**Kick-off: palm-sized FPV quadcopter kit**

We are starting a small open-propeller quadcopter, flown through video goggles. The customers are clubs and flying schools that build the kit, crash it daily and repair it themselves. Plan for 600 a year.

**Flight**
- Four 35 mm propellers for a 1 mm shaft, and one 3.7 V lithium cell.
- At most 40 g ready to fly, thrust of at least three times the weight, and two minutes in the air.
- Dry weather, over grass and hard ground.

**Size**
- Within a 95 mm square, propellers and antennas included, and 32 mm high with the battery lead folded down.

**What it must fit**
- The customers' 300 mAh cells: 7.5 g, 35 mm long, 16 to 17 mm wide and 6 to 6.8 mm thick, on a plug with two 1 mm pins. They are changed without tools and stay in at 50 g of deceleration.
- Spares of the usual patterns: motors on three M1.4 screws on a 6.6 mm circle, and a flight board with holes on a 25.5 mm square.
- 5.8 GHz analog goggles and 2.4 GHz transmitters. The camera looks 35 to 45 degrees above level.

**Abuse, without lasting damage**
- A 30 N upward knock at any motor corner.
- A 10 N push straight back on the lens.
- A 45 N squeeze by hand on top of the frame.

**Use and repair**
- Repairs need one hex key and a soldering iron.
- Settings are changed over USB with nothing taken apart.
- The pilot can stop the motors by radio and isolate the cell by hand.

Our shop does general light engineering: machining, sheet work, casting, printing, plastic and rubber moulding, finishing and electronics assembly. Catalogue suppliers cover motors, radio parts, connectors and fasteners.

# The design

**What 40 g has to survive**

The knock sizes the frame. At 40 g the aircraft weighs 0.4 N, so 30 N on one corner is about 75 times its weight. The thrust target at that mass is 120 g, or 30 g a motor. For the cell, 50 g of deceleration on 7.5 g is 3.7 N.

**Placing the motors**

Propellers of 35 mm need more than 35 mm between neighbouring axes. I set 38 mm fore and aft, which leaves 3 mm between discs, and 50 mm across, which leaves a 15 mm lane for a 12 mm camera and the centre of the frame. A 50 mm square also fits the size limit. Its arms would be 35.4 mm long against 31.4, and the lever from bumper tip to arm root would grow from 23 to 27 mm, with 17% more bending.

The cell lies on top. Slung underneath, it would take every landing and cover the USB opening.

**Arms that do not stay bent**

A flat lower plate carries the motors and board, and three standoffs hold a narrow upper plate 15 mm above it. I also consider a one-piece moulded nylon tray. To bring the arm down to 80 MPa it needs arms 3.5 mm thick, and these are still only a third as stiff, which is bad for the gyro and the picture.

Each arm tapers toward its motor, to about 3.5 mm where the pad's fillet begins. Where the root fillet ends it is 4.2 mm wide and 1.8 mm thick: 30 N × 23 mm × 6 / (4.2 × 1.8²) gives about 300 MPa. I estimate 350 MPa in the root itself. 6061 aluminium yields near 275, so the plates are 7075-T6, at 500. At 1.5 mm thick the root would reach 504.

Carbon laminate would weigh about half as much and spring back, but it is not among our sheet stock. The aluminium arm takes a set at about 43 N (500/350 × 30).

Separate bolted arms would make that repair smaller. Two M1.4 screws and nuts for each add about 8 × 0.15 = 1.2 g before any overlap, a quarter of the mass I have spare. The arms stay in one piece with the plate.

The upper plate is 1.2 mm thick and 9.9 mm wide at its waist. A 45 N squeeze at the middle of its 51.5 mm span gives 45 × 51.5/4 × 6 / (9.9 × 1.2²) = 244 MPa.

**Four direct drives on one cell**

The motors are bought 0802 outrunners of 29,700 rpm/V, which give 0.32 mN·m per ampere. All four axes are alike, with diagonal pairs turning the same way.

- Hover needs about 0.5 mN·m, or 1.6 A a motor.
- Full throttle needs about 1.8 mN·m at 46,000 rpm, or 5.6 A. The motor gives 1.6 mN·m steadily at 5 A and 2.25 at its 7 A peak, so full throttle is for bursts.
- 46,000 rpm takes 1.55 V of back voltage out of 3.7 V, so no gearing is needed.

Each shaft runs in two brass bushings, and a washer and collar take the 0.3 N of lift. The arm hardly notices the torque: 1.8 N·mm against 690 from the knock.

The plug is rated at 15 A, 30 A peak, against some 24 A in bursts.

**A quiet board, turned 45 degrees**

One board carries the flight controller, four speed controllers, the display overlay and the video transmitter. Turned by 45 degrees, its edges face the motors and the leads need only a short bend to reach them. Its four screws then land on the plate's centre line and two side lugs. They thread into the plate itself, with a plain 1.2 mm spacer under each grommet; hex nuts there would need a 3 mm spanner besides the one key. Silicone grommets keep the gyro off the frame. The USB socket is to face down through a window in the lower plate; the window is drawn, the socket isn't in the model yet.

**Soft pieces that grip by stretching**

Feet, camera mount, antenna mount and battery holder are TPU of 95 Shore A. They hold by being slightly too small, so they need no screws of their own.

- The feet stand 2.6 mm below the plate, 1.1 mm lower than the tallest screw heads. They push over the motor screws' heads, which bear directly on the plate, so no soft layer relaxes under the clamp.
- The camera mount has 3.4 mm seats for the 3.5 mm front standoffs and a closed collar round the camera, at 40 degrees.
- The antenna mount sits on the rear standoff. It holds both antennas and squeezes the battery lead.
- The battery holder loops round the upper plate's waist. Two spring lips fold to suit the range of cells. The cell's middle goes 3 mm behind the motors' centre to balance the camera.

**Making 600 sets**

The soft pieces come to seven a set, 4,200 a year. I mould them: printed layers can part when a piece is stretched again and again, and moulding gives every seat the same size. The camera mount gets 1 degree of draft and the holder half a degree; the antenna mount, under 3 mm deep on each side of its parting, has none. Each round seat has a lead-in.

Both plates are drilled and routed from sheet, then tumbled and anodised. The lower plate's four board holes are tapped M1.4 after that, so that no coating tightens the thread. Inside corners have at least 1.5 mm radius on the lower plate and 1 mm on the upper, so small standard cutters reach them. The standoffs are turned from 6061 bar and knurled so that the soft seats hold.

**Leads**

No wire crosses a moving joint. Three leads from each motor are soldered at the board's edge. Camera and receiver have keyed plugs. The receiver's leads carry a loop that lets the upper plate lift 18 mm before the plug is pulled.

**Building and mending**

Board screws go in first, then motors, motor screws and feet. The spacers drop over the board screws, the board follows on its grommets, the motor leads are soldered and the round nuts run on. Standoffs, camera and tail come next, and the battery lead, bought with its plug, is threaded before its bare ends are soldered to the board. The upper plate arrives with holder and receiver fitted. Propellers go on last, after the motor directions and failsafe are checked.

Every screw takes a 1.3 mm key, which also passes through the feet.

**Check against the memo**

- *95 mm square:* met, 85 wide and 80.5 long to the tip of the video antenna.
- *32 mm high:* met, about 29 with the thickest cell, as long as the plug is tucked behind the cell and not on top of it.
- *40 g:* met on paper. I allowed 25.5 g without the cell; the pieces add up to about 27.7, or 35.2 g with it. The aluminium plates are the cause. To be weighed.
- *Three times the weight:* 4 × 30 / 35.2 = 3.4, to be tested.
- *Two minutes:* 0.3 Ah at a mean of 7 A is 2.6 minutes, to be tested.
- *Cell range and 50 g:* estimated hold is 5 to 40 N against 3.7 needed, to be tested. The thickest cell will push in hard. Changing it needs no tool by design, but whether a hand can do it at 40 N without harming the soft cell is not shown; if not, thick cells need a looser holder of their own, since thinner lips would soon take the thinnest cell's 5 N below 3.7.
- *Spares' patterns, cell plug and camera angle:* met, with three M1.4 screws on a 6.6 mm circle, board holes on a 25.5 mm square, two 1 mm pins, and 40 degrees against 35 to 45.
- *Goggles and transmitter:* the bands match; range to be tested.
- *30 N knock:* under yield by calculation; the root is to be tested.
- *10 N on the lens:* to be tested, since friction in the collar resists it first.
- *45 N squeeze:* the upper plate holds at half its yield; the lower plate is to be tested.
- *One key and an iron:* every screw fits the key, and the board screws thread into the lower plate. Their round nuts are meant to turn by hand, so that changing that plate needs no spanner either, but the screws' locking patch may prevent it. That is to be tried; if they bind, the patch must end below the nut.
- *USB:* open. The window is 19 mm wide, but the socket's place and the room for a cable's plug must be drawn before release.
- *Dry weather, grass and hard ground:* to be tested; the motors and board are open, so grit can get in.
- *Stop and isolate:* disarming stops the motors and the plug isolates the cell; the failsafe is to be tested. There is no fuse.

Weak spots, of which I accept only the first two; the others have the steps named with them, and their tests must be done before release:
- One bent arm means a new lower plate.
- Blade tips pass the front standoffs by about 1 mm.
- The board may shed nearly 10 W with all motors near full current, which it cannot do for long. The processor throttles the motors back as the board nears 60 °C, so that it neither burns a hand at a touch nor overheats the cell above it, which may shorten the bursts. It leaves each motor 2 A, a quarter more than hover needs, so that the pilot can still land. The board's temperature must be measured on the first article, and the limit set by its hottest part.
- The press fit may load the polycarbonate propeller hubs to about 18 MPa, more than I would like for long service. A cracked hub can throw its propeller at someone's eyes, and so can a looser fit, since a moulded bore varies by more than half the 0.01 mm interference. The kit's instructions call for a look at each hub before every flight, a new propeller at the first crack and safety glasses for those nearby; the grip is to be tested.

design.py (build123d, millimetres) builds the pieces and their assembly, and ends with product, the parts list, where each made piece names the folder of its shop programs. Its other words: bodies: what moves as one, the first standing still; joins: how the copies of a body hold; joints: a tree, each at 0 in the pose drawn; flexible: thin and springy; cables: drawn only; order: each copy with the way it comes from, and how far; show: about six seconds of the product at work; in_place: wound, tied or threaded where it sits; yearly: how many are made in a year; spec: the ratings, loads, sizes and flows of such a product; turn: leaves its place by turning; drives: what moves each axis; tools: tool points with their payload; balances: it walks, flies, swims or balances. Part 1 of 2:

FILE: design.py
"""A 35 mm, single-cell FPV quadcopter. The nose points to -y, and +x is the aircraft's left."""

import math

from build123d import *


BASE = (Align.CENTER, Align.CENTER, Align.MIN)
HANG = (Align.CENTER, Align.CENTER, Align.MAX)

# Layout
MOTOR_X, MOTOR_Y = 25, 19
ARM_LENGTH = math.hypot(MOTOR_X, MOTOR_Y)
POST_X, POST_FRONT, POST_REAR = 7.3, -29, 22.5
POSTS = [(-POST_X, POST_FRONT), (POST_X, POST_FRONT), (0, POST_REAR)]
BOARD_PATTERN = 25.5  # whoop board pattern, 25.5 x 25.5, turned 45 degrees
STUD_R = BOARD_PATTERN / math.sqrt(2)
STUDS = [(STUD_R, 0), (0, STUD_R), (-STUD_R, 0), (0, -STUD_R)]
# Rotor: side, end, hand (1 clockwise from above), angle of the first blade, angle of the first spoke
ROTORS = {
    "rear right": (-1, 1, 1, 0, 5),
    "front right": (-1, -1, -1, 100, 14),
    "front left": (1, -1, 1, 82, 2),
    "rear left": (1, 1, -1, 3, 6),
}

# Threads and screws
M2, M2_PITCH, M2_CLEAR = 2, 0.4, 2.1
M14, M14_PITCH, M14_CLEAR = 1.4, 0.3, 1.5
HEX_KEY = 1.3
FRAME_SCREW_L, FRAME_HEAD_D, FRAME_HEAD_H = 6, 3.5, 1.5
CAP_HEAD_D, CAP_HEAD_H = 2.6, 1.4
MOTOR_SCREW_L, BOARD_SCREW_L = 3, 9

# Plates, which yield at 500 MPa. A 30 N knock on a bumper gives 290 in the arm and 350 in its root; a 45 N pinch gives 240 in the top plate.
PLATE_MATERIAL = "aluminium 7075-T6"
BOTTOM_T, TOP_T = 1.8, 1.2
ARM_W, ARM_ROOT_W = 2.8, 5.4  # at the motor's axis and at the middle of the frame
PAD_R, BUMPER_R, BUMPER_OUT = 5.4, 2.8, 3.6
EAR_R, LUG_R, NECK_W, ROOT_R = 2.2, 2.4, 10.6, 2.8
NECK_FRONT, NECK_REAR, KEEL_TIP_W, KEEL_END = -19, 16, 3.4, POST_REAR + 2.5
WINDOW = [(0, -11, 4), (9.6, -3, 3), (9.6, 3, 3), (0, 11, 4)]  # opening under the USB socket
NOSE_WINDOW = [(4.2, -28.2, 1.5), (5.4, -25.2, 1.5), (3, -20.4, 1.5)]  # opening under the camera
SHAFT_CLEAR = 2.5  # under each shaft, and for the lightening holes between the motor screws and under the board
VENT_R = 14.2
MOTOR_PCD = 6.6  # 08xx motor base, 3 x M1.4 on a 6.6 circle
NOTCH_END, NOTCH_R = -22.8, 4
WAIST_W, WAIST_BARB = 9.9, 0.7  # seat of the battery holder and the barbs behind it

# Standoff; its knurl stands 0.05 proud
POST_D, POST_H, POST_CHAMFER = 3.5, 15, 0.3
POST_CORE, POST_TAPPED = M2 - M2_PITCH, 5.5

# Mounts and battery holder: they grip by stretching and cushion a crash
SOFT_MATERIAL = "TPU"  # 95 Shore A
DRAFT = 1
LEAD_IN, SQUEEZE = 0.3, 0.1  # at the mouth of each seat, and between the plates
POST_SEAT = 3.4  # stretched over the standoff's knurl: about 17 N of push for each ring
FOOT_D, FOOT_TIP_D, FOOT_H, FOOT_WEB = 4.4, 3.6, 2.6, 0.9
FOOT_SEAT, FOOT_HOLE = 2.4, 1.8  # grips a motor screw's head, and lets the key through
RING_D, RING_H, RING_BLEND, BAR_FRONT, BAR_T, POST_RELIEF = 5.6, 4.2, 0.5, -28.5, 1.6, 3.9
CHEEK_OUT, CHEEK_H, CHEEK_FRONT, CHEEK_REAR, CHEEK_BEVEL = 7.8, 10, -27, -17.6, 1
CHEEK_HEEL, CHEEK_KNEE = -21.4, 4
COLLAR_FROM, COLLAR_BORE, COLLAR_WALL, CROWN_W = 6, 8.5, 1.2, 4  # closed round the camera's barrel, under the top plate
TAIL_FRONT, TAIL_REAR, TAIL_STEP, TAIL_W = 19.9, 25.2, 21.1, 5.4
TAIL_SLOT = 2.9  # the sleeve's lower half is open toward the board
TUBE_X, TUBE_Z, TUBE_OUT, TUBE_HEEL = 3.6, 3, 5.6, 4.4
TUBE_GRIP = 0.2  # each tube is this much smaller than its antenna
KEY_H = 1.2  # two lugs straddle the bottom plate's tail and clock the mount
LOOP_X, LOOP_Z, LOOP_OUT, LOOP_LOW, LOOP_W, LOOP_H = -4.2, 11.6, -6.2, 7.4, 1.5, 3.6
HOLDER_L, HOLDER_W, HOLDER_TOP_W, HOLDER_H, HOLDER_KNEE, HOLDER_WALL, HOLDER_DRAFT = 8.6, 20.6, 13, 7, 3, 0.7, 0.5
STRAP_W, STRAP_H, STRAP_WALL = WAIST_W - 0.6, TOP_T - 0.2, 0.9  # stretched round the top plate
LIP_ROOT, LIP_TIP, LIP_T, LIP_RAMP = (8.7, 4.4), (7.1, 2.6), 0.8, 2  # spring lips: a cell of 16 x 6 to 17 x 6.8 holds 5 to 40 N
CELL_Y = 3  # middle of the 17 x 6.8 x 35 cell where it balances the camera

# Heights above the floor
DECK = FOOT_H + BOTTOM_T
ROOF = DECK + POST_H

# Flight board and its soft mounts
BOARD_T, BOARD_SIDE, BOARD_HOLE, BOARD_SLOT, BOARD_HORN = 1, 29.4, 3, 2, 2.5
BOARD_NOTCH_X, BOARD_NOTCH_Y, BOARD_NOTCH_R = 6.5, 7.5, 2.5
GROMMET_D, GROMMET_LOW, GROMMET_HIGH = 4.4, 1.7, 0.8
NUT_H = 1.4
SPACER_D, SPACER_H = 3, 1.2  # on each board screw, between the plate and the grommet
BOARD_Z = DECK + SPACER_H + GROMMET_LOW
PHASE_OUT, PHASE_ALONG = 13.7, (9.3, 6.9, 4.5)  # motor pads: out from the centre, and along the board's edge
BATTERY_PADS = {"plus": (-4.9, 9.4), "minus": (-4.9, 12.6)}
COAX_SOCKET = (0.6, 13.7)

# Keyed sockets on the board, and their plugs: place, turn, width, front and rear face, height, pitch and leads
SOCKETS = {
    "camera": ((3.5, -11.4), 90, 5, -1, 1.9, 4.3, 1, ("video", "5V", "ground")),  # JST SH, 3 ways
    "receiver": ((4.7, 10.6), 270, 5.4, -0.9, 1.1, 2.3, 0.8, ("ground", "5V", "TX", "RX")),  # JST SUR, 4 ways
}
SOCKET_WALL, SOCKET_END, SOCKET_FLOOR, SOCKET_KEY, PLUG_PROUD, PLUG_GRIP = 0.35, 0.7, 0.8, 0.4, 1.2, 0.01

# 0802 motor, 9 teeth and 12 poles; heights from its mounting face
BELL_D, BELL_LOW, BELL_SEAM, BELL_RIM, BELL_CROWN, BELL_TOP = 10.5, 3.3, 6.2, 7, 7.7, 9.2
BELL_WALL, BOSS_D, SPOKES, SPOKE_W = 0.4, 2.8, 5, 0.8
SHAFT_D, SHAFT_TOP = 1, 13.6
STATOR_D, STATOR_H, STATOR_Z, TEETH, TOOTH_W, YOKE_D = 8, 2, 3.8, 9, 0.7, 3.8
COIL_IN, COIL_OUT, COIL_BUILD = 2.1, 3.5, 0.5
POLES, AIR_GAP, MAGNET_H, MAGNET_ARC = 12, 0.15, 2.4, 24
LEG_H, LEG_R, STEM_D, STEM_TOP = 1.5, 1.4, 2.8, 6.2
BUSH_D, BUSH_H, BUSH_PLAY, BUSH_LOW = 2, 1.5, 0.03, 0.8
WASHER_T, COLLAR_H, END_FLOAT = 0.1, 0.5, 0.05
SLEEVE_FROM, SLEEVE_TO, SLEEVE_W, SLEEVE_H, SLEEVE_Z = 4, 9.6, 4, 1.6, 2.3
PHASE_WIRE = 1

# Propeller
PROP_D, BLADES, HUB_D, HUB_H = 35, 3, 4.7, 5.5
HUB_BORE, HUB_MOUTH_D, HUB_MOUTH_L = 0.99, 1.2, 1.5  # the bore grips the 1 mm shaft all round, with about 25 N
HUB_DISH_D, HUB_DISH_H = 2.2, 0.15
BLADE_EDGE, BLADE_CAMBER = 0.12, 0.05
# Blade sections of the clockwise hand: radius, thickness, leading edge (y, z), trailing edge (y, z)
BLADE = [
    (1.2, 0.8, (-1.3, 4.3), (1.1, 2.6)),
    (3.2, 0.65, (-2.7, 4.9), (1.8, 1.9)),
    (5.2, 0.55, (-3.7, 5.1), (2.3, 1.0)),
    (7.2, 0.45, (-4.0, 4.8), (2.4, 0.7)),
    (9.2, 0.4, (-4.2, 4.5), (2.1, 0.8)),
    (11.2, 0.38, (-4.3, 4.1), (1.8, 1.0)),
    (13.2, 0.35, (-4.3, 3.7), (1.4, 1.2)),
    (15.2, 0.3, (-4.1, 3.3), (0.8, 1.4)),
    (16.6, 0.25, (-3.2, 2.8), (0.3, 1.5)),
    (PROP_D / 2, 0.2, (-0.9, 1.9), (0.0, 1.6)),
]

# Camera; depths from the front of the lens
CAMERA_TILT, LENS_Y, LENS_Z = 40, -29.2, 19.2
LENS_D, LENS_L, GLASS_D = 9.5, 3.8, 4.4
LENS_THREAD, BARREL_D, BARREL_FROM = 7, 8.8, 5.4
GLASS_SEAT, GLASS_FROM, GLASS_TO = 5.2, 1.8, 4  # rim of the glass, caught behind the barrel's lip
CAMERA_W, CAMERA_FROM, CAMERA_TO, SENSOR_BOARD_T = 12, 8.4, 10, 0.8

# Radio parts and battery lead
RECEIVER_W, RECEIVER_L, RECEIVER_H, RECEIVER_Y, TAPE_T = 9, 11, 2.6, 11.4, 1
ANTENNA_D, ANTENNA_FROM, ANTENNA_L, WHIP_D, WHIP_L = 2.6, 21.5, 15.5, 0.8, 7
AERIAL_D, AERIAL_L, AERIAL_BEND, AERIAL_LEAN = 0.4, 31, 14, 40  # a quarter wave at 2.4 GHz, curled up behind the tail
FERRULE_D, FERRULE_FROM, FERRULE_L = 1.4, 21.5, 5  # where the aerial's shielded lead ends
RECEIVER_FRONT, RECEIVER_Z = RECEIVER_Y - RECEIVER_L / 2, ROOF - TAPE_T - RECEIVER_H / 2  # where its leads leave
LEAD_D, CAMERA_WIRE, CAMERA_WIRE_PITCH, RECEIVER_WIRE = 1.7, 0.8, 0.9, 0.4
PLUG_W, PLUG_T, PLUG_L, PLUG_TAIL, PLUG_WALL, PLUG_MOUTH = 4.8, 3.5, 17, 5, 0.5, 6
PIN_D, PIN_PITCH = 1, 2  # A30 battery plug of the BT2.0 pattern, two 1 mm pins
PLUG_PLANE = Plane((-0.9, 28.7, 40), x_dir=(-3, 21, 7), z_dir=(7, -4, 15))


def polar(radius, degrees):
    return radius * math.cos(math.radians(degrees)), radius * math.sin(math.radians(degrees))


def motor_place(name):
    """On the deck, with +x pointing down the arm to the middle."""
    side, end = ROTORS[name][:2]
    return Location((side * MOTOR_X, end * MOTOR_Y, DECK), math.degrees(math.atan2(-end * MOTOR_Y, -side * MOTOR_X)))


def rotor_place(name, height, angle):
    return Location(motor_place(name).position + Vector(0, 0, height), angle)


MOTOR_HOLES = [polar(MOTOR_PCD / 2, angle) for angle in (0, 120, 240)]
PAD_VENTS = [(-x, y) for x, y in MOTOR_HOLES]
CAMERA_PLACE = Location((0, LENS_Y, LENS_Z), (90 - CAMERA_TILT, 0, 0))


def outline(corners):
    """A face through corners (x, y, radius), counter-clockwise."""
    with BuildSketch(mode=Mode.PRIVATE) as sketch:
        Polygon(*[corner[:2] for corner in corners], align=None)
        for x, y, radius in corners:
            if radius:
                fillet(sketch.vertices().sort_by_distance((x, y, 0))[0], radius)
    return sketch.sketch_local


def both_sides(corners):
    """Corners of the +x half, from front to rear, completed by their mirror images."""
    return corners + [(-x, y, radius) for x, y, radius in reversed(corners) if x]


def blend(sketch, points, radius):
    """Rounds the corner nearest to each point."""
    for x, y in points:
        fillet(sketch.vertices().sort_by_distance((x, y, 0))[0], radius)


def on_arms(points):
    """Points of one motor pad, repeated on all four."""
    return [tuple((motor_place(name) * Pos(x, y)).position)[:2] for name in ROTORS for x, y in points]


def four_ways(points):
    return [(side * x, end * y) for x, y in points for side in (1, -1) for end in (1, -1)]


def keel_half_width(y):
    """Of the bottom plate's tail."""
    return (NECK_W + (KEEL_TIP_W - NECK_W) * (y - NECK_REAR) / (KEEL_END - NECK_REAR)) / 2


def make_bottom_plate():
    neck, arm_slope = NECK_W / 2, MOTOR_Y / MOTOR_X
    arm_rise = ARM_ROOT_W / 2 * ARM_LENGTH / MOTOR_X
    keel = both_sides([(POST_X + EAR_R, POST_FRONT - EAR_R, EAR_R), (POST_X + EAR_R, POST_FRONT + 2, 3), (neck, NECK_FRONT, 8),
                       (neck, NECK_REAR, 8), (KEEL_TIP_W / 2, KEEL_END, 2)])
    arm = [(0, -ARM_W / 2), (ARM_LENGTH, -ARM_ROOT_W / 2), (ARM_LENGTH, ARM_ROOT_W / 2), (0, ARM_W / 2)]
    roots = [(neck, neck * arm_slope + arm_rise), ((LUG_R + arm_rise) / arm_slope, LUG_R)]
    pads = [Pos(0, 0, -DECK) * motor_place(name) for name in ROTORS]
    with BuildPart() as plate:
        with BuildSketch() as plan:
            add(outline(keel))
            SlotCenterToCenter(2 * STUD_R, 2 * LUG_R)
            with Locations(*pads):
                Polygon(*arm, align=None)
                Circle(PAD_R)
                with Locations((-BUMPER_OUT, 0)):
                    Circle(BUMPER_R)
            blend(plan, on_arms([(PAD_R, ARM_W / 2), (PAD_R, -ARM_W / 2)]), 6)
            blend(plan, on_arms([(-PAD_R, BUMPER_R), (-PAD_R, -BUMPER_R)]), 2)
            blend(plan, four_ways(roots), ROOT_R)
            add(outline(both_sides(WINDOW)), mode=Mode.SUBTRACT)
            add(outline(both_sides(NOSE_WINDOW)), mode=Mode.SUBTRACT)
        extrude(amount=BOTTOM_T)
        with Locations(*POSTS):
            Hole(M2_CLEAR / 2)
        with Locations(*STUDS):  # tapped for the board screws
            Hole(M14 / 2)
        with Locations(*on_arms(MOTOR_HOLES)):
            Hole(M14_CLEAR / 2)
        with Locations(*on_arms([(0, 0), *PAD_VENTS]), *PolarLocations(VENT_R, len(STUDS))):
            Hole(SHAFT_CLEAR / 2)
    return plate.part


def make_top_plate():
    inner, outer, tip = POST_X - EAR_R, POST_X + EAR_R + 0.2, POST_FRONT - EAR_R
    seat, shoulder = WAIST_W / 2, -HOLDER_L / 2 - 0.3
    corners = both_sides([(inner, NOTCH_END, NOTCH_R), (inner, tip, 2), (outer, tip, 2), (5.1, -7.6, 3), (7.1, shoulder, 0.4),
                          (seat, shoulder, 1), (seat, -shoulder, 1), (seat + WAIST_BARB, 0.6 - shoulder, 0.3),
                          (4.4, 9, 8), (seat, 14.4, 8), (1.7, POST_REAR + EAR_R, 2)])
    with BuildPart() as plate:
        with BuildSketch():
            add(outline(corners))
        extrude(amount=TOP_T)
        with Locations(*POSTS):
            Hole(M2_CLEAR / 2)
    return plate.part


def make_standoff():
    with BuildPart() as post:
        Cylinder(POST_D / 2, POST_H, align=BASE)
        chamfer(post.edges().filter_by(GeomType.CIRCLE), POST_CHAMFER)
        Cylinder(POST_CORE / 2, POST_H, align=BASE, mode=Mode.SUBTRACT)
        with Locations((0, 0, 0), (0, 0, POST_H - POST_TAPPED)):
            Cylinder(M2 / 2, POST_TAPPED, align=BASE, mode=Mode.SUBTRACT)
    return post.part


def seat(diameter, length):
    """The room for a pin that enters at z = 0, with its lead-in."""
    radius = diameter / 2
    return turned([(0, 0), (radius + LEAD_IN, 0), (radius, LEAD_IN), (radius, length), (0, length)])


def make_motor_mount():
    """A skid under the motor pad: three feet that are pushed over the screw heads, outside the clamped joint. z = 0 bears on the plate."""
    with BuildPart() as mount:
        with BuildSketch():
            Circle(MOTOR_PCD / 2 + 0.5)
        extrude(amount=-FOOT_WEB)
        with Locations(*MOTOR_HOLES):
            add(turned([(0, 0), (0, -FOOT_H), (FOOT_TIP_D / 2, -FOOT_H), (FOOT_D / 2, -FOOT_WEB), (FOOT_D / 2, 0)]))
            add(seat(FOOT_SEAT, CAP_HEAD_H), rotation=(180, 0, 0), mode=Mode.SUBTRACT)
        with Locations((0, 0), *MOTOR_HOLES):
            Hole(FOOT_HOLE / 2)
    return mount.part


def make_battery_holder():
    """An elastic loop with a spring lip on each side: the cell folds the lips and stretches the loop. z = 0 lies on the top plate."""
    loop = outline(both_sides([(HOLDER_W / 2 - 1.2, 0, 1.5), (HOLDER_W / 2 + 0.3, HOLDER_KNEE, 2), (HOLDER_TOP_W / 2, HOLDER_H, 4)]))
    root, tip = Vector(LIP_ROOT), Vector(LIP_TIP)
    with BuildPart() as lip:
        for depth, end, thickness in ((0, tip, LIP_T), (HOLDER_L / 2 - LIP_RAMP, tip, LIP_T - 0.05), (HOLDER_L / 2 - 0.2, root + (tip - root) / 4, LIP_T - 0.1)):
            with BuildSketch(Plane.XZ.offset(depth)):
                SlotCenterPoint((root + end) / 2 + (tip - root) / 20, end, thickness)
        loft(ruled=True)
    with BuildPart() as holder:
        with BuildSketch(Plane.XZ):
            add(loop)
            Rectangle(STRAP_W + 2 * STRAP_WALL, STRAP_H + STRAP_WALL, align=(Align.CENTER, Align.MAX))
        extrude(amount=HOLDER_L / 2, taper=HOLDER_DRAFT)
        with BuildSketch(Plane.XZ):
            add(offset(loop, -HOLDER_WALL, mode=Mode.PRIVATE))
            Rectangle(STRAP_W, STRAP_H, align=(Align.CENTER, Align.MAX))
        extrude(amount=HOLDER_L / 2, taper=-HOLDER_DRAFT, mode=Mode.SUBTRACT)
        add(lip.part)
        mirror(lip.part, Plane.YZ)
        mirror(about=Plane.XZ)
    return holder.part


CAMERA_PLANE = Plane(Pos(0, 0, -DECK) * CAMERA_PLACE)  # the lens's front, seen from the camera mount
SLOPE = math.tan(math.radians(DRAFT))


def cheek_plane(x):
    """Upright through x on the deck, leaning in by the draft."""
    return Plane((x, 0, 0), x_dir=(0, 1, 0), z_dir=(1, 0, SLOPE))


def wall_profile(foot, depth, top):
    """(y, z) up one face of the camera mount's wall: from the deck to its knee, then along the collar's face at this depth."""
    origin, up = CAMERA_PLANE.from_local_coords((0, 0, -depth)), CAMERA_PLANE.y_dir
    knee = (foot + SLOPE * origin.Z - origin.Y) / (up.Y - SLOPE * up.Z)
    return [(foot, 0), *((point.Y, point.Z) for point in (origin + up * knee, origin + up * top))]


def camera_room(rear):
    """Behind the camera mount's wall and between its cheeks, as far back as y = rear."""
    profile = wall_profile(BAR_FRONT + BAR_T, CAMERA_FROM, CAMERA_W)
    with BuildPart() as room:
        with BuildSketch(Plane.YZ):
            Polygon(*profile, (rear, profile[-1][1]), (rear, 0), align=None)
        extrude(amount=CAMERA_W)
        split(bisect_by=cheek_plane(CAMERA_W / 2), keep=Keep.BOTTOM)
        mirror(about=Plane.YZ)
    return room.part


def make_camera_mount():
    """Two rings for the front standoffs, a wall with a closed collar for the camera's barrel, and a cheek that presses on each side of the camera.
    The top plate bears on the collar's crown. z = 0 is the deck."""
    inside, collar_r = CAMERA_W / 2, COLLAR_BORE / 2 + COLLAR_WALL
    cheek = [(CHEEK_FRONT - SLOPE * CHEEK_H, 0, 0), (CHEEK_HEEL, 0, 0), (CHEEK_REAR, CHEEK_KNEE, 0),
             (CHEEK_REAR - SLOPE * CHEEK_H, CHEEK_H, 2.5), (CHEEK_FRONT, CHEEK_H, 0)]
    wall = wall_profile(BAR_FRONT, COLLAR_FROM, -1.5) + wall_profile(BAR_FRONT + BAR_T, CAMERA_FROM, -1.5)[::-1]
    with BuildPart() as side:
        with BuildSketch(cheek_plane(inside)):
            add(outline(cheek))
        extrude(amount=CHEEK_OUT - inside)
        rim = side.faces().sort_by(Axis.X)[-1].edges()
        chamfer([edge for edge in rim if edge.center().Z > CHEEK_KNEE and edge.center().Y > CHEEK_FRONT + 0.1], CHEEK_BEVEL)
    with BuildPart() as ring:
        Cone(RING_D / 2, RING_D / 2 - SLOPE * RING_H, RING_H, align=BASE)
        fillet(ring.edges().sort_by(Axis.Z)[-1], RING_BLEND)
    with BuildPart() as mount:
        with BuildSketch(CAMERA_PLANE.offset(-COLLAR_FROM)):
            Circle(collar_r)
            Rectangle(CROWN_W, collar_r + COLLAR_WALL, align=(Align.CENTER, Align.MIN))
        extrude(amount=COLLAR_FROM - CAMERA_FROM)
        split(bisect_by=Plane.XY.offset(POST_H + SQUEEZE), keep=Keep.BOTTOM)
        with BuildSketch(Plane.YZ):
            Polygon(*wall, align=None)
        extrude(amount=inside + 0.1, both=True)
        add(side.part)
        mirror(side.part, Plane.YZ)
        with Locations(*POSTS[:2]):
            add(ring.part)
            add(seat(POST_SEAT, RING_H), mode=Mode.SUBTRACT)
            with Locations((0, 0, RING_H)):
                Cone(POST_RELIEF / 2, POST_RELIEF / 2 + SLOPE * CHEEK_H, CHEEK_H, align=BASE, mode=Mode.SUBTRACT)
        add(camera_room(0), mode=Mode.SUBTRACT)
        with Locations(CAMERA_PLANE.offset(-CAMERA_FROM)):
            add(seat(COLLAR_BORE, CAMERA_FROM - COLLAR_FROM), mode=Mode.SUBTRACT)
    return mount.part


def tail_tubes(length):
    """The rooms of the video antenna and of the aerial, which enter from the front."""
    return [Location((x, TAIL_STEP, TUBE_Z), (-90, 0, 0)) * seat(diameter - TUBE_GRIP, length) for x, diameter in ((TUBE_X, ANTENNA_D), (-TUBE_X, FERRULE_D))]


def make_antenna_mount():
    """A sleeve for the rear standoff, squeezed between the plates, with a tube for each antenna and a loop that grips the battery lead. z = 0 is the deck."""
    half, height = TAIL_W / 2, POST_H + SQUEEZE
    tubes = both_sides([(TUBE_HEEL, 0, 0), (TUBE_OUT, TUBE_Z - 1, 1.5), (TUBE_OUT, TUBE_Z + 2, 1.5), (half, TUBE_Z + 2.6, 0)])
    loop = [(LOOP_OUT, LOOP_LOW, 0.6), (0, LOOP_LOW, 0), (0, height, 0), (LOOP_OUT + 1.2, height, 0.6), (LOOP_OUT, POST_H - 1.6, 0.6)]
    key = [(keel_half_width(POST_REAR), POST_REAR), (keel_half_width(TAIL_STEP), TAIL_STEP), (TUBE_HEEL, TAIL_STEP), (TUBE_HEEL, POST_REAR)]
    middle = Plane.XZ.offset(-POST_REAR)
    with BuildSketch(middle) as section:
        Rectangle(TAIL_W, height, align=(Align.CENTER, Align.MIN))
        add(outline(tubes))
        add(outline(loop))
        with Locations((LOOP_X, LOOP_Z)):
            SlotOverall(LOOP_H, LOOP_W, rotation=90, mode=Mode.SUBTRACT)
    with BuildPart() as mount:
        extrude(section.sketch, amount=POST_REAR - TAIL_STEP)
        extrude(section.sketch, amount=POST_REAR - TAIL_REAR)
        with BuildSketch(middle):
            with Locations((0, LOOP_LOW)):
                Rectangle(TAIL_W, height - LOOP_LOW, align=(Align.CENTER, Align.MIN))
        extrude(amount=POST_REAR - TAIL_FRONT)
        with BuildSketch():
            Polygon(*key, align=None)
            mirror(about=Plane.YZ)
        extrude(amount=-KEY_H)
        add(tail_tubes(TAIL_REAR - TAIL_STEP), mode=Mode.SUBTRACT)
        with Locations(POSTS[2]):
            add(seat(POST_SEAT, height), mode=Mode.SUBTRACT)
            Box(TAIL_SLOT, POST_D, LOOP_LOW, align=(Align.CENTER, Align.MAX, Align.MIN), mode=Mode.SUBTRACT)
    return mount.part


def blade_skin(radius, thickness, lead, trail, side):
    """Points along a blade's back (side 1) or face (side -1); the section is thickest a third of the way back."""
    chord, points = math.dist(lead, trail), []
    upright = thickness * chord / (trail[0] - lead[0])
    for share, full in ((0, 0), (0.08, 0.55), (0.3, 1), (0.5, 0.9), (0.75, 0.5), (1, 0)):
        y, z = (a + (b - a) * share for a, b in zip(lead, trail))
        bow = BLADE_CAMBER * chord * 4 * share * (1 - share)
        points.append((radius, y, z + bow + side * (BLADE_EDGE + (upright - BLADE_EDGE) * full) / 2))
    return points


def blade_section(row):
    back, face = blade_skin(*row, 1), blade_skin(*row, -1)
    with BuildLine(mode=Mode.PRIVATE) as section:
        Spline(back)
        Line(back[-1], face[-1])
        Spline(face[::-1])
        Line(face[0], back[0])
    return Face(section.wire())


def make_propeller_cw():
    bore, mouth, dish = HUB_BORE / 2, HUB_MOUTH_D / 2, HUB_DISH_D / 2
    with BuildPart() as blade:
        loft([blade_section(row) for row in BLADE])
    with BuildPart() as propeller:
        Cylinder(HUB_D / 2, HUB_H, align=BASE)
        chamfer(propeller.edges().sort_by(Axis.Z)[-1], HUB_DISH_H)
        with PolarLocations(0, BLADES):
            add(blade.part)
        add(turned([(0, 0), (mouth + LEAD_IN, 0), (mouth, LEAD_IN), (mouth, HUB_MOUTH_L - LEAD_IN), (bore, HUB_MOUTH_L), (bore, HUB_H - HUB_DISH_H),
                    (dish - HUB_DISH_H, HUB_H - HUB_DISH_H), (dish, HUB_H), (0, HUB_H)]), mode=Mode.SUBTRACT)
    return propeller.part


def make_propeller_ccw():
    with BuildPart() as propeller:
        add(mirror(make_propeller_cw(), Plane.XZ, mode=Mode.PRIVATE))
    return propeller.part


def make_flight_board():
    """Flight controller, four speed controllers, display overlay and video transmitter on one board."""
    reach = BOARD_SIDE / math.sqrt(2)
    corners = both_sides([(0, -reach, 0), (BOARD_NOTCH_X, BOARD_NOTCH_X - reach, 1.5), (BOARD_NOTCH_X, -BOARD_NOTCH_Y, BOARD_NOTCH_R),
                          (reach - BOARD_NOTCH_Y, -BOARD_NOTCH_Y, 1.5), (reach, 0, 0), (reach - BOARD_NOTCH_Y, BOARD_NOTCH_Y, 1.5),
                          (BOARD_NOTCH_X, BOARD_NOTCH_Y, BOARD_NOTCH_R), (BOARD_NOTCH_X, reach - BOARD_NOTCH_X, 1.5), (0, reach, 0)])
    with BuildPart() as board:
        with BuildSketch() as plan:
            add(outline(corners))
            with Locations(*STUDS):
                Circle(BOARD_HORN)
            blend(plan, four_ways([(reach - 2.5, 2.5), (2.5, reach - 2.5)]), 1)
            with PolarLocations(STUD_R, len(STUDS)):
                Circle(BOARD_HOLE / 2, mode=Mode.SUBTRACT)
                Rectangle(2 * BOARD_HORN, BOARD_SLOT, align=(Align.MIN, Align.CENTER), mode=Mode.SUBTRACT)
        extrude(amount=BOARD_T)
    return board.part


def turned(profile):
    """A solid of revolution about z from corners (radius, z)."""
    with BuildPart() as part:
        with BuildSketch(Plane.XZ):
            Polygon(*profile, align=None)
        revolve(axis=Axis.Z)
    return part.part


def make_ring(outside, inside, height):
    return turned([(inside / 2, 0), (outside / 2, 0), (outside / 2, height), (inside / 2, height)])


def make_screw(thread, length, head_d, head_h, crown):
    with BuildPart() as screw:
        Cylinder(head_d / 2, head_h, align=BASE)
        fillet(screw.edges().sort_by(Axis.Z)[-1], crown)
        Cylinder(thread / 2, length, align=HANG)
        chamfer(screw.edges().sort_by(Axis.Z)[0], 0.2)
        with BuildSketch(Plane.XY.offset(head_h)):
            RegularPolygon(HEX_KEY / 2, 6, major_radius=False)
        extrude(amount=-1, mode=Mode.SUBTRACT)
    return screw.part


def make_grommet():
    bore, waist, flange = M14 / 2, BOARD_HOLE / 2, GROMMET_D / 2
    above, top = GROMMET_LOW + BOARD_T, GROMMET_LOW + BOARD_T + GROMMET_HIGH
    return turned([(bore, 0), (flange - 0.3, 0), (flange, 0.3), (flange, GROMMET_LOW), (waist, GROMMET_LOW), (waist, above),
                   (flange, above), (flange, top - 0.2), (flange - 0.2, top), (bore, top)])


def make_board_nut():
    rim = GROMMET_D / 2
    return turned([(M14 / 2, 0), (rim, 0), (rim, NUT_H - 0.3), (rim - 0.3, NUT_H), (M14 / 2, NUT_H)])


def make_motor_base():
    with BuildPart() as base:
        with BuildSketch():
            Circle(MOTOR_PCD / 2 - 0.8)
            with PolarLocations(MOTOR_PCD / 4, len(MOTOR_HOLES)):
                SlotCenterToCenter(MOTOR_PCD / 2, 2 * LEG_R)
        extrude(amount=LEG_H)
        Cylinder(YOKE_D / 2, STATOR_Z, align=BASE)
        Cylinder(STEM_D / 2, STEM_TOP, align=BASE)
        Hole(BUSH_D / 2)
        Cylinder(SHAFT_CLEAR / 2, BUSH_LOW, align=BASE, mode=Mode.SUBTRACT)
        with Locations(*MOTOR_HOLES):
            Hole(M14 / 2)
    return base.part


def make_stator():
    with BuildPart() as stator:
        with BuildSketch():
            Circle(STATOR_D / 2)
            Circle(STATOR_D / 2 - 0.35, mode=Mode.SUBTRACT)
            with PolarLocations(STATOR_D / 2, TEETH, 180 / TEETH):
                Rectangle(1.5, 0.6, mode=Mode.SUBTRACT)
            with PolarLocations(0, TEETH):
                Rectangle(STATOR_D / 2 - 0.2, TOOTH_W, align=(Align.MIN, Align.CENTER))
            Circle(YOKE_D / 2)
            Circle(STEM_D / 2, mode=Mode.SUBTRACT)
        extrude(amount=STATOR_H)
    return stator.part


def make_winding():
    """Nine coils, linked by their crossovers under the stack."""
    with BuildPart() as coil:
        for radius, build in ((COIL_IN, 0.35), (COIL_OUT, 0.75)):
            with BuildSketch(Plane.YZ.offset(radius)):
                with Locations((0, STATOR_H / 2)):
                    RectangleRounded(TOOTH_W + 2 * build, STATOR_H + 2 * COIL_BUILD, build)
        loft()
        Box(STATOR_D, TOOTH_W, STATOR_H, align=BASE, mode=Mode.SUBTRACT)
    with BuildPart() as winding:
        with PolarLocations(0, TEETH):
            add(coil.part)
        with Locations((0, 0, -COIL_BUILD - 0.2)):
            add(make_ring(2 * COIL_IN + 1.2, 2 * COIL_IN + 0.4, 0.4))
    return winding.part


def make_bell():
    rim, boss = BELL_D / 2, BOSS_D / 2
    profile = [(SHAFT_D / 2, STEM_TOP + END_FLOAT), (1.1, STEM_TOP + END_FLOAT), (boss + 0.4, BELL_RIM), (rim - 0.7, BELL_RIM - 0.4),
               (rim - 0.7, BELL_SEAM), (rim, BELL_SEAM), (rim, BELL_RIM - 0.2), (rim - 0.2, BELL_RIM), (rim - 0.7, BELL_RIM),
               (boss + 0.4, BELL_CROWN), (boss, BELL_CROWN + 0.4), (boss, BELL_TOP), (SHAFT_D / 2, BELL_TOP)]
    with BuildPart() as bell:
        add(turned(profile))
        with BuildSketch() as windows:
            Circle(rim - 0.75)
            Circle(boss + 0.6, mode=Mode.SUBTRACT)
            with PolarLocations(0, SPOKES):
                Rectangle(rim, SPOKE_W, align=(Align.MIN, Align.CENTER), mode=Mode.SUBTRACT)
            fillet(windows.vertices(), 0.4)
        extrude(amount=BELL_TOP, mode=Mode.SUBTRACT)
    return bell.part


def make_magnet():
    with BuildPart() as magnet:
        with BuildSketch(Plane.XZ):
            with Locations((STATOR_D / 2 + AIR_GAP, 0)):
                Rectangle((BELL_D - STATOR_D) / 2 - BELL_WALL - AIR_GAP, MAGNET_H, align=Align.MIN)
        revolve(axis=Axis.Z, revolution_arc=MAGNET_ARC)
    return magnet.part


def make_motor_shaft():
    with BuildPart() as shaft:
        Cylinder(SHAFT_D / 2, SHAFT_TOP - 0.1, align=BASE)
        chamfer(shaft.edges().filter_by(GeomType.CIRCLE), 0.15)
    return shaft.part


def make_lead_sleeve():
    """Shrink sleeve over the three joints between winding and leads, on the base's inner leg."""
    with BuildPart() as sleeve:
        with BuildSketch(Plane.YZ.offset(SLEEVE_FROM)):
            with Locations((0, SLEEVE_Z)):
                RectangleRounded(SLEEVE_W, SLEEVE_H, 0.7)
                SlotOverall(3 * PHASE_WIRE + 0.3, PHASE_WIRE + 0.05, mode=Mode.SUBTRACT)
        extrude(amount=SLEEVE_TO - SLEEVE_FROM)
    return sleeve.part


def make_lens_barrel():
    rim, glass = LENS_D / 2, GLASS_D / 2
    return turned([(glass, -1.3), (glass + 0.3, -1.3), (glass + 0.5, -0.9), (rim - 1.3, -0.7), (rim - 0.9, 0), (rim - 0.2, 0), (rim, -0.2),
                   (rim, -1.2), (rim - 0.15, -1.35), (rim - 0.15, -LENS_L + 0.3), (rim - 0.5, -LENS_L), (LENS_THREAD / 2, -LENS_L),
                   (LENS_THREAD / 2, -CAMERA_FROM), (glass, -CAMERA_FROM), (glass, -GLASS_TO), (GLASS_SEAT / 2, -GLASS_TO),
                   (GLASS_SEAT / 2, -GLASS_FROM), (glass, -GLASS_FROM)])


def make_lens_glass():
    with BuildPart() as glass:
        with BuildSketch(Plane.XZ):
            with BuildLine():
                Polyline((GLASS_D / 2, -1.3), (GLASS_D / 2, -GLASS_FROM), (GLASS_SEAT / 2, -GLASS_FROM), (GLASS_SEAT / 2, -GLASS_TO), (0, -GLASS_TO), (0, -0.5))
                TangentArc((0, -0.5), (GLASS_D / 2, -1.3), tangent=(1, 0))
            make_face()
        revolve(axis=Axis.Z)
    return glass.part


def make_camera_body():
    with BuildPart() as body:
        with BuildSketch(Plane.XY.offset(-CAMERA_FROM)):
            RectangleRounded(CAMERA_W, CAMERA_W, 1)
        extrude(amount=CAMERA_FROM - CAMERA_TO)
        with Locations((0, 0, -BARREL_FROM)):
            Cylinder(BARREL_D / 2, CAMERA_FROM - BARREL_FROM, align=HANG)
        Hole(LENS_THREAD / 2)
    return body.part


def make_camera_sensor():
    with BuildPart() as board:
        with BuildSketch(Plane.XY.offset(-CAMERA_TO)):
            RectangleRounded(CAMERA_W, CAMERA_W, 1)
        extrude(amount=-SENSOR_BOARD_T)
        with Locations((0, 0, -CAMERA_TO)):
            Box(4.4, 4, 0.7, align=BASE)
        with Locations((0, -1, -CAMERA_TO - SENSOR_BOARD_T)):
            Box(5, 5, 0.6, align=HANG)
    return board.part


def make_receiver():
    with BuildPart() as receiver:
        Box(RECEIVER_W, RECEIVER_L, RECEIVER_H, align=HANG)
        fillet(receiver.edges().filter_by(Axis.Y), 0.9)
    return receiver.part


def make_receiver_tape():
    with BuildPart() as tape:
        Box(RECEIVER_W - 3, RECEIVER_L - 2, TAPE_T, align=HANG)
    return tape.part


def make_antenna_sleeve():
    rim = ANTENNA_D / 2
    return turned([(WHIP_D / 2, 0), (rim - 0.3, 0), (rim, 0.5), (rim, ANTENNA_L - 0.5), (rim - 0.3, ANTENNA_L), (WHIP_D / 2, ANTENNA_L)])


def make_antenna_whip():
    with BuildPart() as whip:
        Cylinder(WHIP_D / 2, ANTENNA_L + WHIP_L, align=BASE)
    return whip.part


def make_aerial():
    """The ferrule lies along +y from the origin; the bare wire behind it curls up toward +z."""
    bend_from = FERRULE_L + 1
    with BuildPart() as aerial:
        with BuildLine(Plane.YZ):
            Line((0, 0), (bend_from, 0))
            bend = JernArc((bend_from, 0), (1, 0), AERIAL_BEND, 90)
            PolarLine((bend_from + AERIAL_BEND, AERIAL_BEND), AERIAL_L - 1 - bend.length, 90)
        with BuildSketch(Plane.XZ):
            Circle(AERIAL_D / 2)
        sweep()
        with BuildSketch(Plane.XZ):
            Circle(FERRULE_D / 2)
        extrude(amount=-FERRULE_L)
    return aerial.part


def socket_place(name):
    (x, y), turn = SOCKETS[name][:2]
    return Location((x, y, BOARD_Z + BOARD_T), turn)


def socket_mouth(name):
    """The plug's section: two cut corners let it in one way only."""
    width, front, rear = SOCKETS[name][2:5]
    half, near, far = width / 2 - SOCKET_END, front + SOCKET_WALL, rear - SOCKET_WALL
    return outline(both_sides([(half - SOCKET_KEY, near, 0), (half, near + SOCKET_KEY, 0), (half, far, 0)]))


def make_socket(name):
    width, front, rear, height = SOCKETS[name][2:6]
    with BuildPart() as socket:
        with Locations((0, (front + rear) / 2, 0)):
            Box(width, rear - front, height, align=BASE)
        with BuildSketch(Plane.XY.offset(height)):
            add(socket_mouth(name))
        extrude(amount=SOCKET_FLOOR - height, mode=Mode.SUBTRACT)
    return socket.part


def make_lead_plug(name):
    width, front, rear, height = SOCKETS[name][2:6]
    with BuildPart() as plug:
        with BuildSketch(Plane.XY.offset(SOCKET_FLOOR)):
            add(socket_mouth(name))
            offset(amount=PLUG_GRIP, kind=Kind.INTERSECTION)
        extrude(amount=height + PLUG_PROUD - SOCKET_FLOOR)
        chamfer(plug.faces().sort_by(Axis.Z)[0].edges(), 0.15)
        with Locations((0, (front + rear) / 2, height + PLUG_PROUD)):
            Box(width, rear - front - 2 * SOCKET_WALL, PLUG_PROUD / 2, align=HANG)
    return plug.part


def make_camera_socket():
    return make_socket("camera")


def make_camera_plug():
    return make_lead_plug("camera")


def make_receiver_socket():
    return make_socket("receiver")


def make_receiver_plug():
    return make_lead_plug("receiver")


def plug_section(inset):
    half, thick = PLUG_W / 2 - inset, PLUG_T / 2 - inset
    return outline(both_sides([(half, -thick, 0.3), (half, thick, 2 - inset)]))


def make_battery_plug():
    with BuildPart() as plug:
        for height, inset in ((0, 0.4), (PLUG_TAIL, 0)):
            with BuildSketch(Plane.XY.offset(height)):
                add(plug_section(inset))
        loft()
        extrude(plug.faces().sort_by(Axis.Z)[-1], amount=PLUG_L - PLUG_TAIL)
        with BuildSketch(Plane.XY.offset(PLUG_L)):
            add(plug_section(PLUG_WALL))
        extrude(amount=-PLUG_MOUTH, mode=Mode.SUBTRACT)
        with GridLocations(PIN_PITCH, 0, 2, 1):
            Hole(PIN_D / 2)
            Cylinder(LEAD_D / 2 + 0.02, PLUG_TAIL, align=BASE, mode=Mode.SUBTRACT)
    return plug.part


def make_plug_pin():
    with BuildPart() as pin:
        Cylinder(PIN_D / 2, PLUG_L - PLUG_TAIL - 2, align=BASE)
        fillet(pin.edges().sort_by(Axis.Z)[-1], 0.4)
    return pin.part

if __name__ == "__main__":
    motors = [motor_place(name) for name in ROTORS]
    bells = [rotor_place(name, 0, rotor[4]) for name, rotor in ROTORS.items()]
    hubs = {hand: [rotor_place(name, BELL_TOP, rotor[3]) for name, rotor in ROTORS.items() if rotor[2] == hand] for hand in (1, -1)}
    up = Rot(180, 0, 0)
    antenna_place = Location((TUBE_X, ANTENNA_FROM, DECK + TUBE_Z), (-90, 0, 0))
    frame_screw = make_screw(M2, FRAME_SCREW_L, FRAME_HEAD_D, FRAME_HEAD_H, 0.5)
    motor_screw = make_screw(M14, MOTOR_SCREW_L, CAP_HEAD_D, CAP_HEAD_H, 0.15)
    board_screw = make_screw(M14, BOARD_SCREW_L, CAP_HEAD_D, CAP_HEAD_H, 0.15)
    standoff, motor_mount, grommet, board_nut = make_standoff(), make_motor_mount(), make_grommet(), make_board_nut()
    spacer = make_ring(SPACER_D, M14_CLEAR, SPACER_H)
    base, stator, winding, sleeve = make_motor_base(), make_stator(), make_winding(), make_lead_sleeve()
    bell, magnet, shaft = make_bell(), make_magnet(), make_motor_shaft()
    flux_ring = make_ring(BELL_D, BELL_D - 2 * BELL_WALL, BELL_SEAM - BELL_LOW)
    bushing = make_ring(BUSH_D, SHAFT_D + BUSH_PLAY, BUSH_H)
    washer, collar = make_ring(BUSH_D, SHAFT_D, WASHER_T), make_ring(BUSH_D, SHAFT_D, COLLAR_H)
    washer_z = BUSH_LOW - END_FLOAT - WASHER_T
    propeller_cw, propeller_ccw, plug_pin = make_propeller_cw(), make_propeller_ccw(), make_plug_pin()
    assembly = Compound(children=[
        Pos(0, 0, FOOT_H) * make_bottom_plate(),  # Bottom plate-1
        Pos(0, 0, ROOF) * make_top_plate(),  # Top plate-1
        *[Pos(x, y, DECK) * standoff for x, y in POSTS],  # Standoff
        *[Pos(x, y, FOOT_H) * up * frame_screw for x, y in POSTS],  # Frame screw
        *[Pos(x, y, ROOF + TOP_T) * frame_screw for x, y in POSTS],  # Frame screw
        *[place * Pos(0, 0, -BOTTOM_T) * motor_mount for place in motors],  # Motor mount
        *[place * Pos(x, y, -BOTTOM_T) * up * motor_screw for place in motors for x, y in MOTOR_HOLES],  # Motor screw
        *[place * base for place in motors],  # Motor base
        *[place * Pos(0, 0, STATOR_Z) * stator for place in motors],  # Stator
        *[place * Pos(0, 0, STATOR_Z) * winding for place in motors],  # Winding
        *[place * Pos(0, 0, z) * bushing for place in motors for z in (BUSH_LOW, STEM_TOP - BUSH_H)],  # Bushing
        *[place * sleeve for place in motors],  # Lead sleeve
        *[place * bell for place in bells],  # Bell
        *[place * Pos(0, 0, BELL_LOW) * flux_ring for place in bells],  # Flux ring
        *[place * Location((0, 0, STATOR_Z + (STATOR_H - MAGNET_H) / 2), 360 * k / POLES) * magnet for place in bells for k in range(POLES)],  # Magnet
        *[place * Pos(0, 0, 0.1) * shaft for place in bells],  # Motor shaft
        *[place * Pos(0, 0, washer_z) * washer for place in bells],  # Thrust washer
        *[place * Pos(0, 0, washer_z - COLLAR_H) * collar for place in bells],  # Shaft collar
        *[place * propeller_cw for place in hubs[1]],  # Propeller CW
        *[place * propeller_ccw for place in hubs[-1]],  # Propeller CCW
        Pos(0, 0, BOARD_Z) * make_flight_board(),  # Flight board-1
        socket_place("camera") * make_camera_socket(),  # Camera socket-1
        socket_place("camera") * make_camera_plug(),  # Camera plug-1
        socket_place("receiver") * make_receiver_socket(),  # Receiver socket-1
        socket_place("receiver") * make_receiver_plug(),  # Receiver plug-1
        *[Pos(x, y, DECK + SPACER_H) * grommet for x, y in STUDS],  # Grommet
        *[Pos(x, y, FOOT_H) * up * board_screw for x, y in STUDS],  # Board screw
        *[Pos(x, y, DECK) * spacer for x, y in STUDS],  # Spacer
        *[Pos(x, y, BOARD_Z + BOARD_T + GROMMET_HIGH) * board_nut for x, y in STUDS],  # Board nut
        Pos(0, 0, DECK) * make_camera_mount(),  # Camera mount-1
        CAMERA_PLACE * make_lens_barrel(),  # Lens barrel-1
        CAMERA_PLACE * make_lens_glass(),  # Lens glass-1
        CAMERA_PLACE * make_camera_body(),  # Camera body-1
        CAMERA_PLACE * make_camera_sensor(),  # Camera sensor-1
        Pos(0, 0, DECK) * make_antenna_mount(),  # Antenna mount-1
        antenna_place * make_antenna_sleeve(),  # Antenna sleeve-1
        antenna_place * make_antenna_whip(),  # Antenna whip-1
        Location((-TUBE_X, FERRULE_FROM, DECK + TUBE_Z), (0, AERIAL_LEAN, 0)) * make_aerial(),  # Aerial-1
        Pos(0, 0, ROOF + TOP_T) * make_battery_holder(),  # Battery holder-1
        Pos(0, RECEIVER_Y, ROOF) * make_receiver_tape(),  # Receiver tape-1
        Pos(0, RECEIVER_Y, ROOF - TAPE_T) * make_receiver(),  # Receiver-1
        PLUG_PLANE.location * make_battery_plug(),  # Battery plug-1
        *[PLUG_PLANE.location * Pos(side * PIN_PITCH / 2, 0, PLUG_TAIL) * plug_pin for side in (1, -1)],  # Plug pin
    ])


def wire(diameter, finish, points):
    """A cable through (point, direction) pairs; it lies on the frame throughout."""
    return {"d": diameter, "finish": finish, "through": [["frame", list(point), list(way)] for point, way in points]}


def phase_pads(name):
    """The three solder pads of a motor, from its leads' left to their right."""
    side, end = ROTORS[name][:2]
    pads = [(side * (PHASE_OUT + along) / math.sqrt(2), end * (PHASE_OUT - along) / math.sqrt(2)) for along in PHASE_ALONG]
    return pads if side == end else pads[::-1]


def motor_leads(name):
    place, leads = motor_place(name), []
    along = tuple(place.x_axis.direction)
    for shift, colour, (x, y) in zip((1, 0, -1), ("yellow", "black", "red"), phase_pads(name)):
        start, mouth = ((place * Pos(reach, shift * (PHASE_WIRE + 0.1), SLEEVE_Z)).position for reach in (SLEEVE_FROM - 0.5, SLEEVE_TO))
        pad = Vector(x, y, BOARD_Z - PHASE_WIRE / 2)
        arc = Edge.make_tangent_arc(mouth, along, pad)
        leads.append(wire(PHASE_WIRE, f"{colour} plastic", [(start, along), (mouth, along), (pad, arc % 1)]))
    return leads


def battery_lead(pole, finish, level, pin, leaving, inside, outside):
    """From its pad through the tail mount's loop, which squeezes it, to the plug."""
    x, y = BATTERY_PADS[pole]
    slot = DECK + LOOP_Z + level * LOOP_H / 4
    inlet, seat = (PLUG_PLANE.from_local_coords((pin * PIN_PITCH / 2, 0, z)) for z in (0, PLUG_TAIL))
    return wire(LEAD_D, finish, [((x, y, BOARD_Z + BOARD_T + 0.7), leaving), *inside, ((LOOP_X, TAIL_STEP, slot), (0, 1, 0.1)),
                                 ((LOOP_X, TAIL_REAR, slot + 0.1), (0, 1, 0.1)), *outside, (inlet, PLUG_PLANE.z_dir), (seat, PLUG_PLANE.z_dir)])


def plug_entry(name, lead):
    """Where a lead enters the top of its plug."""
    front, rear, height, pitch, leads = SOCKETS[name][3:]
    return (socket_place(name) * Pos((leads.index(lead) - (len(leads) - 1) / 2) * pitch, (front + rear) / 2, height + PLUG_PROUD)).position


def camera_lead(lead, colour, lane):
    """In a loop under the top plate, and down into its plug; lane counts from the outside of the loop."""
    step = lane * CAMERA_WIRE_PITCH
    start = (CAMERA_PLACE * Pos(step - 3.6, 4.5, -CAMERA_TO - SENSOR_BOARD_T)).position
    end = plug_entry("camera", lead)
    return wire(CAMERA_WIRE, f"{colour} plastic", [(start, (0, 1, -0.5)), ((step - 3.8, -7.4, 12.4), (0, 1, 0)), ((0.6 * step - 0.6, -3.4 - 0.7 * step, 14.8 - 0.6 * step), (1, 0, 0.7)),
                                                   ((end.X, -7.8, 18.4 - 1.1 * step), (0, -1, 0)), (end, (0, 0, -1))])


def receiver_lead(lead, colour, lane):
    """With a service loop: the top plate lifts 18 mm before the plug need be pulled."""
    x, end = lane * 0.6 + 0.2, plug_entry("receiver", lead)
    crest = end + Vector(-1.4, 0, 1.4)
    return wire(RECEIVER_WIRE, f"{colour} plastic", [((x, RECEIVER_FRONT, RECEIVER_Z), (0, -1, 0)), ((x, 1.2, RECEIVER_Z), (0, -1, 0)), ((x, -1.2, 14.6), (0, 0, -1)),
                                                     ((x, 1.2, 12.2), (0, 1, 0)), ((x, crest.Y - crest.X + x, crest.Z), (0, 1, 0)), (crest, (1, 0, 0)), (end, (0, 0, -1))])


def copies(piece, count, group=0):
    return [f"{piece}-{group * count + k + 1}" for k in range(count)]


def stator_parts(k):
    return [f"{piece}-{k + 1}" for piece in ("Motor base", "Stator", "Winding", "Lead sleeve")] + copies("Bushing", 2, k)


def rotor_parts(k):
    return [f"{piece}-{k + 1}" for piece in ("Bell", "Flux ring", "Motor shaft", "Thrust washer", "Shaft collar")] + copies("Magnet", POLES, k)


def screw(name, thread, pitch, length, grams):
    return {"bought": f"{name}, with locking patch", "material": "stainless steel 304", "finish": "stainless steel", "grams": grams,
            "threads": [{"male": True, "d": thread, "pitch": pitch, "from": [0, 0, 0], "to": [0, 0, -length]}]}


def tapped(thread, pitch, x, y, start, end):
    return {"male": False, "d": thread, "pitch": pitch, "from": [x, y, start], "to": [x, y, end]}


def part_of(unit, material, finish, grams, **more):
    return {"bought": unit, "material": material, "finish": finish, "grams": grams, **more}


MOTOR = "brushless outrunner motor 0802, 29700 rpm/V, 9N12P, 3.7 V, 5 A"
CAMERA = "analog FPV camera 1200 TVL, 5 V 0.6 W, with 1.8 mm M7 lens"
ANTENNA = "5.8 GHz sleeve dipole antenna on a U.FL lead"
PLUG = "A30 battery plug 15 A (30 A peak) on a 22 AWG silicone lead"
PROPELLER = "35 mm three-blade propeller for a 1 mm shaft"
PROPELLERS = ["Propeller CW-1", "Propeller CCW-1", "Propeller CW-2", "Propeller CCW-2"]
CAMERA_PARTS = ["Camera body-1", "Camera sensor-1", "Lens barrel-1", "Lens glass-1"]
TORQUE_PER_AMP = 60 / (2 * math.pi * 29700)
BLADE_CLEAR = 40  # turn that takes a blade from under the top plate
UP, DOWN = [0, 0, 1], [0, 0, -1]


def fly(seconds, *turns):
    return {"move": {name: 360 * count for name, count in zip(ROTORS, turns)}, "seconds": seconds, "steady": True}


product = {
    "name": "Micro FPV quadcopter",
    "yearly": 600,
    "pieces": {
        "Bottom plate": {"folder": "bottom_plate", "material": PLATE_MATERIAL, "finish": "#222225 anodised aluminium",
                         "threads": [tapped(M14, M14_PITCH, x, y, 0, BOTTOM_T) for x, y in STUDS]},
        "Top plate": {"folder": "top_plate", "material": PLATE_MATERIAL, "finish": "#48484d anodised aluminium"},
        "Standoff": {"folder": "standoff", "material": "aluminium 6061-T6", "finish": "#7a6c68 anodised aluminium",
                     "threads": [tapped(M2, M2_PITCH, 0, 0, 0, POST_TAPPED), tapped(M2, M2_PITCH, 0, 0, POST_H, POST_H - POST_TAPPED)]},
        "Motor mount": {"folder": "motor_mount", "material": SOFT_MATERIAL, "finish": "black plastic"},
        "Camera mount": {"folder": "camera_mount", "material": SOFT_MATERIAL, "finish": "#e8408c plastic"},
        "Antenna mount": {"folder": "antenna_mount", "material": SOFT_MATERIAL, "finish": "#e8408c plastic"},
        "Battery holder": {"folder": "battery_holder", "material": SOFT_MATERIAL, "finish": "#0f62b4 plastic", "flexible": True},
        "Flight board": {"folder": "flight_board", "material": "FR4", "finish": "black plastic"},
        "Frame screw": screw("socket screw M2x6, low 3.5 head, 1.3 hex", M2, M2_PITCH, FRAME_SCREW_L, 0.22),
        "Motor screw": screw("socket cap screw M1.4x3, 1.3 hex", M14, M14_PITCH, MOTOR_SCREW_L, 0.07),
        "Board screw": {**screw("socket cap screw M1.4x9, 1.3 hex", M14, M14_PITCH, BOARD_SCREW_L, 0.13), "finish": "blackened steel"},
        "Spacer": part_of("plain round spacer for M1.4, 3 x 1.2", "brass C360", "brass", 0.05),
        "Board nut": part_of("round nut M1.4, 4.4 x 1.4, black anodised", "aluminium 6061-T6", "black paint", 0.05, threads=[tapped(M14, M14_PITCH, 0, 0, 0, NUT_H)]),
        "Grommet": part_of("silicone damping grommet for a 3 mm board hole", "silicone", "black rubber", 0.04),
        "Motor base": part_of(MOTOR, "aluminium 7075-T6", "black paint", 0.23, threads=[tapped(M14, M14_PITCH, x, y, 0, LEG_H) for x, y in MOTOR_HOLES]),
        "Stator": part_of(MOTOR, "electrical steel M270-35A", "dark grey paint", 0.43),
        "Winding": part_of(MOTOR, "copper", "copper", 0.42),
        "Bushing": part_of(MOTOR, "brass C360", "brass", 0.03),
        "Lead sleeve": part_of(MOTOR, "PVC", "#303030 plastic", 0.03),
        "Bell": part_of(MOTOR, "aluminium 7075-T6", "black paint", 0.14),
        "Flux ring": part_of(MOTOR, "mild steel S235", "black paint", 0.29),
        "Magnet": part_of(MOTOR, "sintered steel", "nickel", 0.024),
        "Motor shaft": part_of(MOTOR, "stainless steel 420", "steel", 0.08),
        "Thrust washer": part_of(MOTOR, "stainless steel 304", "steel", 0.002),
        "Shaft collar": part_of(MOTOR, "brass C360", "brass", 0.01),
        "Propeller CW": part_of(f"{PROPELLER}, clockwise", "PC", "clear", 0.23),
        "Propeller CCW": part_of(f"{PROPELLER}, anticlockwise", "PC", "clear", 0.23),
        "Lens barrel": part_of(CAMERA, "ABS", "black plastic", 0.6),
        "Lens glass": part_of(CAMERA, "glass", "#20262b plastic", 0.3),
        "Camera body": part_of(CAMERA, "ABS", "black plastic", 0.4),
        "Camera sensor": part_of(CAMERA, "FR4", "black plastic", 0.6),
        "Antenna sleeve": part_of(ANTENNA, "rubber", "#38383a plastic", 0.25),
        "Antenna whip": part_of(ANTENNA, "PTFE", "white plastic", 0.05),
        "Aerial": part_of("2.4 GHz quarter-wave wire antenna on a U.FL lead", "copper", "white plastic", 0.1),
        "Camera socket": part_of("JST SH connector socket BM03B-SRSS-TB, 3 ways, 1 A", "PA6", "white plastic", 0.07),
        "Camera plug": part_of("JST SH connector plug SHR-03V-S-B on the camera's lead", "PBT-GF30", "white plastic", 0.04),
        "Receiver socket": part_of("JST SUR connector socket BM04B-SURS-TF, 4 ways, 0.5 A", "PA6", "white plastic", 0.03),
        "Receiver plug": part_of("JST SUR connector plug 04SUR-32S on the receiver's lead", "PA6", "white plastic", 0.02),
        "Receiver": part_of("2.4 GHz ELRS receiver, 5 V 0.25 W, in shrink sleeve", "FR4", "black plastic", 0.5),
        "Receiver tape": part_of("double-sided foam tape 1 mm", "foam", "dark grey rubber", 0.02),
        "Battery plug": part_of(PLUG, "PA6", "white plastic", 0.25),
        "Plug pin": part_of(PLUG, "brass C360", "gold", 0.06),
    },
    "bodies": {"frame": ["Bottom plate-1"], **{f"{name} rotor": rotor_parts(k) + [PROPELLERS[k]] for k, name in enumerate(ROTORS)}},
    "joins": [
        *[[propeller, f"Motor shaft-{k + 1}", "press"] for k, propeller in enumerate(PROPELLERS)],
        *[["Flight board-1", grommet, "snap"] for grommet in copies("Grommet", 4)],
        *[[f"Motor mount-{k + 1}", head, "press"] for k in range(len(ROTORS)) for head in copies("Motor screw", len(MOTOR_HOLES), k)],
        *[[f"{name} socket-1", "Flight board-1", "solder"] for name in ("Camera", "Receiver")],
        *[[f"{name} plug-1", f"{name} socket-1", "press"] for name in ("Camera", "Receiver")],
        ["Camera mount-1", "Standoff-1", "press"],
        ["Camera mount-1", "Standoff-2", "press"],
        ["Camera body-1", "Camera mount-1", "press"],
        ["Antenna mount-1", "Standoff-3", "press"],
        ["Antenna sleeve-1", "Antenna mount-1", "press"],
        ["Aerial-1", "Antenna mount-1", "press"],
        ["Battery holder-1", "Top plate-1", "snap"],
        ["Receiver tape-1", "Top plate-1", "glue"],
        ["Receiver-1", "Receiver tape-1", "glue"],
    ],
    "joints": [{"name": name, "type": "hinge", "on": "frame", "moves": f"{name} rotor", "at": list(rotor_place(name, STATOR_Z, 0).position), "axis": [0, 0, -rotor[2]]}
               for name, rotor in ROTORS.items()],
    # Direct drive: 5 A steady, 7 A peak, 29,700 rpm/V x 3.7 V unloaded. A propeller hovers at 24,000 rpm on 0.5 mN m, and at
    # full throttle lifts about 30 g at 46,000 rpm on 1.8 mN m. The speed controller brakes, and senses the rotor by back voltage.
    "drives": [{"joint": name, "by": [f"Stator-{k + 1}", f"Flux ring-{k + 1}"], "rated": round(5 * TORQUE_PER_AMP, 4), "peak": round(7 * TORQUE_PER_AMP, 4),
                "speed": round(29700 * 3.7 * 6, -3), "brake": False} for k, name in enumerate(ROTORS)],
    "tools": [{"on": "Battery holder-1", "at": [0, CELL_Y, ROOF + TOP_T + HOLDER_H / 2], "payload_kg": 0.0075}],
    "balances": True,
